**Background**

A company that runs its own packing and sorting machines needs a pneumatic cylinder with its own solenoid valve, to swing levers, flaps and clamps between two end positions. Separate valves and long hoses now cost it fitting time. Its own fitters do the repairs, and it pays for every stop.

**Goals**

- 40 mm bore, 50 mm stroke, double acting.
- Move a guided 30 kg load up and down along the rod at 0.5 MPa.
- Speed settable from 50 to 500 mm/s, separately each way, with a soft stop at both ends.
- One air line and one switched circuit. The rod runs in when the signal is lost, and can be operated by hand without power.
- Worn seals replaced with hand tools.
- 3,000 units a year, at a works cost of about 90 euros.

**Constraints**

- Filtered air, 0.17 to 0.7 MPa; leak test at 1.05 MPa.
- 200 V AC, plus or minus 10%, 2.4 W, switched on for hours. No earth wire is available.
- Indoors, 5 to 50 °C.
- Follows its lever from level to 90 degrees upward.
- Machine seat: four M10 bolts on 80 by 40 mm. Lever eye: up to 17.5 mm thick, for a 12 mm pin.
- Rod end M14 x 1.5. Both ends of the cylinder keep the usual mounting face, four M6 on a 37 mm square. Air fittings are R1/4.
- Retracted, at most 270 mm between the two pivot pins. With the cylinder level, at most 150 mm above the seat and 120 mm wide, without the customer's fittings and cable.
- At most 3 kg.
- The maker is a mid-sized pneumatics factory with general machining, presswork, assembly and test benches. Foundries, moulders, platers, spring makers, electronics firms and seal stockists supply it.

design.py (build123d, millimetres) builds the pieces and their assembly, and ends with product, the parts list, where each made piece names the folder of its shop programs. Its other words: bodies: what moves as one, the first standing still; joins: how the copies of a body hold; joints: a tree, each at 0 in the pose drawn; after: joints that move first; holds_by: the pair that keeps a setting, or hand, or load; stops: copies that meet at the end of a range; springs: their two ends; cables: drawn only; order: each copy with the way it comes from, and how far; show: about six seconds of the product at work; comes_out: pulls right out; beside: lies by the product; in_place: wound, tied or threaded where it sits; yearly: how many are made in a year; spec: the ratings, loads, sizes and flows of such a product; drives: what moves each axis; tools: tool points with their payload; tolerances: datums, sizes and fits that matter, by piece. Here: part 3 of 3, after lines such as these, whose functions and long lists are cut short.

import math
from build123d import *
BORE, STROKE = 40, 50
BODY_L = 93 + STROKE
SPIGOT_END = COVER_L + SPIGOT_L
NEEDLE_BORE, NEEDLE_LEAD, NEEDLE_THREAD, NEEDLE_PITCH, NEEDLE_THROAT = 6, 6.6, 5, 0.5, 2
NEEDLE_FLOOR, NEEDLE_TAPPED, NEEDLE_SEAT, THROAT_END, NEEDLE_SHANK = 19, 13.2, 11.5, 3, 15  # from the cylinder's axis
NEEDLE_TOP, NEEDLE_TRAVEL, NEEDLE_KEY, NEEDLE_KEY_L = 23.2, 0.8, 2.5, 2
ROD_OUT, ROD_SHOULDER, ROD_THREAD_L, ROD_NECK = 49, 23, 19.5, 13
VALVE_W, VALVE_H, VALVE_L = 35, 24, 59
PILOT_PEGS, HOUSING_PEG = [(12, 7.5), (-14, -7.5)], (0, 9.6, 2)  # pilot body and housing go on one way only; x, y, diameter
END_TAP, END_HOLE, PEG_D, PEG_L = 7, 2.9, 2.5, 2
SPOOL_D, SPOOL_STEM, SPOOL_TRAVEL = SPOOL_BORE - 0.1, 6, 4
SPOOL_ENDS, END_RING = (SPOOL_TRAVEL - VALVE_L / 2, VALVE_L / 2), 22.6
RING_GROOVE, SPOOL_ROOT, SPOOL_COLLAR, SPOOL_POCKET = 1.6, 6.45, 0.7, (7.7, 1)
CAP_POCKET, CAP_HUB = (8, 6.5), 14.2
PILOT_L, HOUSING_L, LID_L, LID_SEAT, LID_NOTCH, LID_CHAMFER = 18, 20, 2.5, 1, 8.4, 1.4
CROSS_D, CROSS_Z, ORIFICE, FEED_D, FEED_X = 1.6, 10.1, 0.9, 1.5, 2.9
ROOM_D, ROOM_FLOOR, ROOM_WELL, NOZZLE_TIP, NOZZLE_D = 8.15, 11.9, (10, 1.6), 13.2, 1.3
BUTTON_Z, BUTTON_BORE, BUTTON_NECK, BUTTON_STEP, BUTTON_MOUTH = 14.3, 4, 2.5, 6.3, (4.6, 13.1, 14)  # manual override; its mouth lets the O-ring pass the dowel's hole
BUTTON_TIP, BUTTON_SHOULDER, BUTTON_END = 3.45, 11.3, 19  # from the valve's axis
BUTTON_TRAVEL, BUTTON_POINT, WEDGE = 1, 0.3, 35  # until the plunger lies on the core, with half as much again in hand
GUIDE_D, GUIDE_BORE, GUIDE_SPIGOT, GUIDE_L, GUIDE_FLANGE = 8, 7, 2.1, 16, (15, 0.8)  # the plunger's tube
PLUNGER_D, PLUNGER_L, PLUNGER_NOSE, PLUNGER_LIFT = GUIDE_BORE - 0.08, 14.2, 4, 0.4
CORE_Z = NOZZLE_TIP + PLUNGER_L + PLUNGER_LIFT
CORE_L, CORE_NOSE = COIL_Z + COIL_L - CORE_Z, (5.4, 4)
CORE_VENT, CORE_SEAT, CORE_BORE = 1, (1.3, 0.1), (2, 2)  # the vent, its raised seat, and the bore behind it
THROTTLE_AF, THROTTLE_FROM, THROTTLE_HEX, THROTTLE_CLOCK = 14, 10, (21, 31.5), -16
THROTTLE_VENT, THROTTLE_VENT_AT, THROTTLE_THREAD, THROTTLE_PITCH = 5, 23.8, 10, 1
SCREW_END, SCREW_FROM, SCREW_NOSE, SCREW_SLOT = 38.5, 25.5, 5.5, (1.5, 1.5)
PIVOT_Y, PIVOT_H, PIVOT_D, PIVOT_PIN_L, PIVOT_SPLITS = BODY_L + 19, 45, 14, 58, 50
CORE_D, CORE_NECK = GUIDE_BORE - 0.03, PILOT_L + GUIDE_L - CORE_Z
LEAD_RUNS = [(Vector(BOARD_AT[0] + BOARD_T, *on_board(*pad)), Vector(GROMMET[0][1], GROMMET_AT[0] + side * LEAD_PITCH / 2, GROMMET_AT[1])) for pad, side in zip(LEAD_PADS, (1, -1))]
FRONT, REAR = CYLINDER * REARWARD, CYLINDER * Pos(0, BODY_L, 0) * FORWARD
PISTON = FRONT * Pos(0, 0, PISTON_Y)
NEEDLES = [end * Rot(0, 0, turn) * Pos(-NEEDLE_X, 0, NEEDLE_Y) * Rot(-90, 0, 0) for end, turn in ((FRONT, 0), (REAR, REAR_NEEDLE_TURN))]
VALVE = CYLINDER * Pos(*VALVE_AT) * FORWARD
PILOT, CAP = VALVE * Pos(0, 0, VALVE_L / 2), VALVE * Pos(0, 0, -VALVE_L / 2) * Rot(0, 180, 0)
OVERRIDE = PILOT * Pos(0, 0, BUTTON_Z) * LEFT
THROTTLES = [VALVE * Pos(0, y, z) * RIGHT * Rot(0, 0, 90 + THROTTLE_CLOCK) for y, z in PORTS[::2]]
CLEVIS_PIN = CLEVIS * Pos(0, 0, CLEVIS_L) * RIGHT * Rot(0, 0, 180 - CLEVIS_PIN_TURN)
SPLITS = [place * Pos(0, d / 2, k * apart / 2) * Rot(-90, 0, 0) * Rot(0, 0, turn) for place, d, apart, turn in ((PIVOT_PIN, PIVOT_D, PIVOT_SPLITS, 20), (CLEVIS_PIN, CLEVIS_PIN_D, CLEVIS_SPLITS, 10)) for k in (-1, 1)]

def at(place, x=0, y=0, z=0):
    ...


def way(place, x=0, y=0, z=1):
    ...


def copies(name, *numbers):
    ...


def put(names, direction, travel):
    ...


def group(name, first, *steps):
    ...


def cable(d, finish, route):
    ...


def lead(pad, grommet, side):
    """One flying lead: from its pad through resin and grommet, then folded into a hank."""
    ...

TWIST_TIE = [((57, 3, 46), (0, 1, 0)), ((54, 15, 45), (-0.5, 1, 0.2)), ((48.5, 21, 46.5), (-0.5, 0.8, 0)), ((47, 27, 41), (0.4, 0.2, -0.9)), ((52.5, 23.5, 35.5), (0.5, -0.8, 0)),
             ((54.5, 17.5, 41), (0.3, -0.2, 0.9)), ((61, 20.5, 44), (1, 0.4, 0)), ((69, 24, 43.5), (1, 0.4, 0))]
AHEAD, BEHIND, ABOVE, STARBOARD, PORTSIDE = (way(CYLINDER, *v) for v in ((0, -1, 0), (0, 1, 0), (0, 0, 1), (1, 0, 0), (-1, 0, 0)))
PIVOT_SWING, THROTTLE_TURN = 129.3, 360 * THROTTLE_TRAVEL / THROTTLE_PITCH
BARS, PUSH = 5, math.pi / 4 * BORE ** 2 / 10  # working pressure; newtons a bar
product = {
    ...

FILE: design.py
    "joints": [
        {"name": "pivot", "type": "hinge", "on": "frame", "moves": "cylinder", "at": [0, 0, PIVOT_H], "axis": [-1, 0, 0], "range": [0, PIVOT_SWING], "holds_by": "load"},
        # The round rod can also turn, until the load's clevis keeps it from doing so
        {"name": "stroke", "type": "slide", "on": "cylinder", "moves": "rod", "at": at(PISTON), "axis": AHEAD, "range": [0, STROKE]},
        {"name": "clevis", "type": "hinge", "on": "frame", "moves": "clevis pin", "at": at(CLEVIS_PIN), "axis": way(CLEVIS_PIN)},
        {"name": "spool", "type": "slide", "on": "cylinder", "moves": "spool", "at": at(VALVE), "axis": BEHIND, "range": [0, SPOOL_TRAVEL]},
        {"name": "plunger", "type": "slide", "on": "cylinder", "moves": "plunger", "at": at(PILOT, z=PILOT_L), "axis": AHEAD, "range": [0, PLUNGER_LIFT]},
        # The button doesn't wait for the plunger: its point wedges the plunger off the nozzle over the second half of its travel
        {"name": "override", "type": "slide", "on": "cylinder", "moves": "button", "at": at(OVERRIDE, z=BUTTON_SHOULDER), "axis": STARBOARD, "range": [0, BUTTON_TRAVEL], "after": {"plunger": PLUNGER_LIFT}},
        *[{"name": f"cushion {n}", "type": "screw", "on": "cylinder", "moves": f"cushion needle {n}", "at": at(place, z=NEEDLE_FLOOR), "axis": way(place), "pitch": NEEDLE_PITCH,
           "range": [k * 360 * NEEDLE_TRAVEL / NEEDLE_PITCH for k in (-1, 1)], "holds_by": [f"Needle O-ring-{n}", end]} for n, place, end in zip((1, 2), NEEDLES, ("Front cover-1", "Rear cover-1"))],
        *[{"name": f"throttle {n}", "type": "screw", "on": "cylinder", "moves": f"throttle needle {n}", "at": at(place, z=THROTTLE_HEX[1]), "axis": way(place), "pitch": THROTTLE_PITCH,
           "range": [-THROTTLE_TURN, THROTTLE_TURN], "after": {f"lock {n}": THROTTLE_TURN + 180}, "holds_by": [f"Lock nut-{n}", f"Throttle body-{n}"]} for n, place in zip((1, 2), THROTTLES)],
        *[{"name": f"lock {n}", "type": "screw", "on": f"throttle needle {n}", "moves": f"lock nut {n}", "at": at(place, z=THROTTLE_HEX[1]), "axis": way(place), "pitch": THROTTLE_PITCH,
           "range": [0, 360 * (SCREW_END - THROTTLE_HEX[1]) / THROTTLE_PITCH], "comes_out": True} for n, place in zip((1, 2), THROTTLES)],
    ],
    "stops": [
        {"joint": "pivot", "at": PIVOT_SWING, "between": ["Rear fork-1", "Pivot bracket-1"]},
        {"joint": "stroke", "at": 0, "between": ["Bumper-2", "Rear cover-1"]}, {"joint": "stroke", "at": STROKE, "between": ["Bumper-1", "Front cover-1"]},
        {"joint": "spool", "at": 0, "between": ["Pilot piston-1", "Pilot body-1"]}, {"joint": "spool", "at": SPOOL_TRAVEL, "between": ["Spool-1", "End cap-1"]},
        {"joint": "plunger", "at": 0, "between": ["Flapper-1", "Pilot body-1"]}, {"joint": "plunger", "at": PLUNGER_LIFT, "between": ["Plunger-1", "Fixed core-1"]},
        {"joint": "override", "at": 0, "between": ["Override button-1", "Button dowel-1"]},
        *[{"joint": f"throttle {n}", "at": THROTTLE_TURN, "between": [f"Stop pin-{n}", f"Throttle body-{n}"]} for n in (1, 2)],
    ],
    "springs": [
        {"copy": "Return spring-1", "from": ["cylinder", at(CAP, z=CAP_POCKET[1])], "to": ["spool", at(VALVE, z=SPOOL_ENDS[0] + SPOOL_POCKET[1])]},
        {"copy": "Plunger spring-1", "from": ["plunger", at(PILOT, z=NOZZLE_TIP + PLUNGER_L)], "to": ["cylinder", at(PILOT, z=CORE_Z + CORE_NOSE[1])]},
        {"copy": "Button spring-1", "from": ["cylinder", at(OVERRIDE, z=BUTTON_STEP)], "to": ["button", at(OVERRIDE, z=BUTTON_SHOULDER)]},
    ],
    # Rated at 0.5 MPa and peak at 0.7 MPa, pushing; it pulls with 84% of that. The payload is a guided load, lifted along the rod.
    "drives": [{"joint": "stroke", "by": ["Barrel-1", "Piston-1"], "rated": round(BARS * PUSH), "peak": round(7 * PUSH), "speed": 500, "brake": False}],
    "tools": [{"on": "Piston rod-1", "at": at(FRONT, z=-ROD_OUT), "payload_kg": 30}],
    # Air: 0.17 to 0.7 MPa at the valve's middle port drives the piston. It always stands on the spool's spring end; through the pilot nozzle it reaches the larger pilot piston.
    # Spool: at 0.17 MPa it is pushed over with 26 N and back with 23 N at the least. The pilot air leaves through the core and a slot under the solenoid's cover.
    # Rail: 200 V AC, 12 mA, from the machine's switched output. The coil, of 24,000 turns, rectifies it, so there is no inrush; its heat leaves through resin and housing.
    # Coil: two white leads pass the grommet and are cast in the resin, which takes their pull. They end on the suppressor board, whose tracks run through a fuse to the coil's pins; a varistor lies across them.
    # Earth: none; coil, board and joints are potted in a plastic housing, so live parts are insulated twice and no air reaches them.
    # Stop: the machine cuts this rail; the plunger drops, the spool returns and the rod runs in. There is no sensor, brake or driver.
    "cables": [lead(*LEAD_RUNS[0], 1), lead(*LEAD_RUNS[1], -1), cable(2, "#1673e0 plastic", TWIST_TIE)],
    # The leads are drawn through the grommet and out of the open housing, and soldered to the bare board on the bench; they are drawn back as the coil goes in, and potted with it. They have no step
    # The adapter comes straight down with tube and banjo on it, while the banjo's stem is screwed in by its head.
    "order": [
        group("needle 1", "Cushion needle-1", put("Needle O-ring-1", way(NEEDLES[0]), 10)),
        group("needle 2", "Cushion needle-2", put("Needle O-ring-2", way(NEEDLES[1]), 10)),
        group("front", "Front cover-1", put("Rod bush-1", BEHIND, 50), put("Rod seal-1", AHEAD, 15), put("Cushion seal-1", BEHIND, 15), put("Barrel O-ring-1", BEHIND, 15),
              put("@needle 1", way(NEEDLES[0]), 25), put("Needle retainer-1", way(NEEDLES[0]), 10)),
        group("piston", "Piston-1", put("Magnet ring-1", AHEAD, 15), put("Wear ring-1", AHEAD, 15), put("Piston seal-1", BEHIND, 15)),
        group("rod", "Piston rod-1", put("Cushion sleeve-1", BEHIND, 60), put("Bumper-1", BEHIND, 40), put("Piston O-ring-1", BEHIND, 30), put("@piston", BEHIND, 40), put("Cushion nut-1", BEHIND, 20), put("Bumper-2", BEHIND, 30)),
        group("spool", "Spool-1", put(copies("Spool seal", 1, 2, 3), BEHIND, 30), put(copies("Spool seal", 4, 5, 6), AHEAD, 30)),
        group("pilot piston", "Pilot piston-1", put("Pilot seal-1", AHEAD, 10)),
        group("button", "Override button-1", put("Button O-ring-1", STARBOARD, 15), put("Button spring-1", STARBOARD, 15)),
        group("pilot", "Pilot body-1", put("Passage plug-1", PORTSIDE, 10), put("@button", PORTSIDE, 20), put("Button dowel-1", AHEAD, 10), put("@pilot piston", BEHIND, 15)),
        group("plunger", "Plunger-1", {"put": ["Flapper-1"], "in_place": "poured"}),  # the rubber flows into the plunger in its mould, and cures there
        group("tube", "Guide tube-1", put("Fixed core-1", AHEAD, 10), put("Plunger spring-1", BEHIND, 20), put("Tube O-ring-1", BEHIND, 10)),
        group("coil", "Solenoid coil-1", put("Suppressor board-1", STARBOARD, 10)),
        group("solenoid", "Solenoid housing-1", put("Grommet-1", STARBOARD, 10), put("@coil", AHEAD, 25), {"put": ["Potting-1"], "in_place": "poured"}),
        *[group(f"throttle {n}", f"Throttle body-{n}", put(f"Throttle needle-{n}", STARBOARD, 20), put(f"Stop pin-{n}", way(place, 0, 1, 0), 15), put(f"Lock nut-{n}", STARBOARD, 15)) for n, place in zip((1, 2), THROTTLES)],
        group("valve", "Valve body-1", put("@spool", AHEAD, 60), put("Gallery O-ring-1", AHEAD, 5), put("@pilot", AHEAD, 10), put("@plunger", AHEAD, 10), put("@tube", AHEAD, 20), put("Wave washer-1", AHEAD, 25), put("@solenoid", AHEAD, 25),
              put("Solenoid cover-1", AHEAD, 10), put(copies("Solenoid screw", 1, 2), AHEAD, 50), put("Return spring-1", BEHIND, 15), put("Cap O-ring-1", BEHIND, 15), put("End cap-1", BEHIND, 15), put(copies("Cap screw", 1, 2), BEHIND, 20),
              put("@throttle 1", STARBOARD, 15), put("@throttle 2", STARBOARD, 15)),
        group("adapter", "Adapter-1", put(["Straight fitting-1", "Fitting release ring-1"], AHEAD, 15), put("Air tube-1", AHEAD, 25),
              put(["Banjo stem-1", "Banjo body-1", "Banjo release ring-1", "Banjo guide ring-1", "Banjo O-ring-1", "Banjo O-ring-2"], AHEAD, 25)),
        group("cylinder", "Rear cover-1", put("Cushion seal-2", AHEAD, 15), put("Barrel O-ring-2", AHEAD, 15), put("@needle 2", way(NEEDLES[1]), 25), put("Needle retainer-2", way(NEEDLES[1]), 10),
              put("Barrel-1", AHEAD, 15), put("@rod", AHEAD, 105), put("@front", AHEAD, 95), put(copies("Tie rod", 1, 2, 3, 4), AHEAD, 135),
              put(copies("Sleeve nut", 1, 2, 3, 4), AHEAD, 40), put(copies("Sleeve nut", 5, 6, 7, 8), BEHIND, 30),
              put("Adapter dowel-1", ABOVE, 10), put("Adapter O-ring-1", ABOVE, 5), put("@adapter", ABOVE, 15), put("Hollow bolt-1", ABOVE, 55),
              put("Valve gasket-1", ABOVE, 5), put("@valve", ABOVE, 10), put(copies("Valve screw", 1, 2), ABOVE, 40), put("Rear fork-1", BEHIND, 15), put(copies("Fork screw", 1, 2, 3, 4), BEHIND, 45)),
        group("clevis", "Rod clevis-1", put("Clevis pin-1", way(CLEVIS_PIN), 50), put(copies("Split pin", 3, 4), way(SPLITS[2]), 25)),
        {"put": ["Pivot bracket-1"]},
        put("@cylinder", AHEAD, 40), put("Pivot pin-1", STARBOARD, 60), put(copies("Split pin", 1, 2), way(SPLITS[0]), 25),
        put("@clevis", [0, 0, 1], 40), put("Rod nut-1", [0, 0, 1], 20),
    ],

    "show": [
        {"move": {"plunger": PLUNGER_LIFT, "spool": SPOOL_TRAVEL}, "seconds": 0.3},
        {"move": {"stroke": STROKE, "pivot": 12}, "seconds": 1},
        {"move": {"plunger": 0, "spool": 0}, "seconds": 0.3},
        {"move": {"stroke": 0, "pivot": 40}, "seconds": 1},
        {"move": {"plunger": PLUNGER_LIFT, "spool": SPOOL_TRAVEL}, "seconds": 0.3},
        {"move": {"stroke": STROKE, "pivot": 65}, "seconds": 1},
        {"move": {"plunger": 0, "spool": 0}, "seconds": 0.3},
        {"move": {"stroke": 0, "pivot": 0}, "seconds": 1.8},
    ],
    "beside": ["Rod clevis-1", "Clevis pin-1", "Split pin-3", "Split pin-4", "Rod nut-1"],
    # The nozzle's depth and the lengths of plunger, tube and core set the plunger's lift and the height of the vent's seat.
    "tolerances": {
        "Pilot body": {"datums": [[0, -ROOM_WELL[0] / 2 - 1, PILOT_L], [0, ROOM_D / 2, PILOT_L - GUIDE_SPIGOT], [PILOT_PEGS[0][0] + PEG_D / 2 - 0.1, PILOT_PEGS[0][1], -PEG_L / 2]],
                       "features": [{"at": [(ORIFICE + NOZZLE_D) / 4, 0, NOZZLE_TIP], "place": 0.06}]},
        "Plunger": {"features": [{"at": [PLUNGER_NOSE / 2, 0, PLUNGER_L], "place": 0.02}]},
        "Guide tube": {"datums": [[(GUIDE_D + GUIDE_FLANGE[0]) / 4, 0, 0], [GUIDE_BORE / 2, 0, GUIDE_L / 2]],
                       "features": [{"at": [(GUIDE_D + GUIDE_BORE) / 4, 0, GUIDE_L], "place": 0.02}]},
        "Fixed core": {"datums": [[CORE_NOSE[0] / 3, 0, 0], [CORE_D / 2, 0, CORE_NECK - 1]],
                       "features": [{"at": [(GUIDE_D + GUIDE_BORE) / 4, 0, CORE_NECK], "place": 0.02}, {"at": [(CORE_VENT + CORE_SEAT[0]) / 4, 0, -CORE_SEAT[1]], "place": 0.02}]},
    },
    "spec": {
        "grams": 2400,
        "volts": 200, "watts": 2.4,
        "mates": [["Piston rod-1", "M14x1.5"], ["Rod clevis-1", "M14x1.5"]],
        "loads": [{"in": "Barrel-1", "bar": 7}, {"on": "Piston rod-1", "newtons": round(7 * PUSH), "way": BEHIND, "at": at(FRONT, z=-ROD_OUT)}],
        "flows": [
            {"of": "air", "bar": 7, "in": at(VALVE, VALVE_W / 2 - 2), "out": at(FRONT, 0, -14, BODY_L - SPIGOT_END - 5), "open": {"spool": SPOOL_TRAVEL, "stroke": STROKE / 2}, "shut": {"spool": 0, "stroke": STROKE / 2}},
            {"of": "air", "bar": 7, "in": at(VALVE, VALVE_W / 2 - 2), "out": at(FRONT, 0, -14, SPIGOT_END + 5), "open": {"spool": 0, "stroke": STROKE / 2}, "shut": {"spool": SPOOL_TRAVEL, "stroke": STROKE / 2}},
            {"of": "air", "bar": 7, "in": at(VALVE, VALVE_W / 2 - 2), "out": at(PILOT, FEED_X, 0, CROSS_Z), "open": {"plunger": PLUNGER_LIFT}, "shut": {"plunger": 0}},
            {"of": "air", "bar": 7, "in": at(VALVE, VALVE_W / 2 - 2), "out": at(CAP, z=CAP_POCKET[1] / 2)},
        ],
    },
}
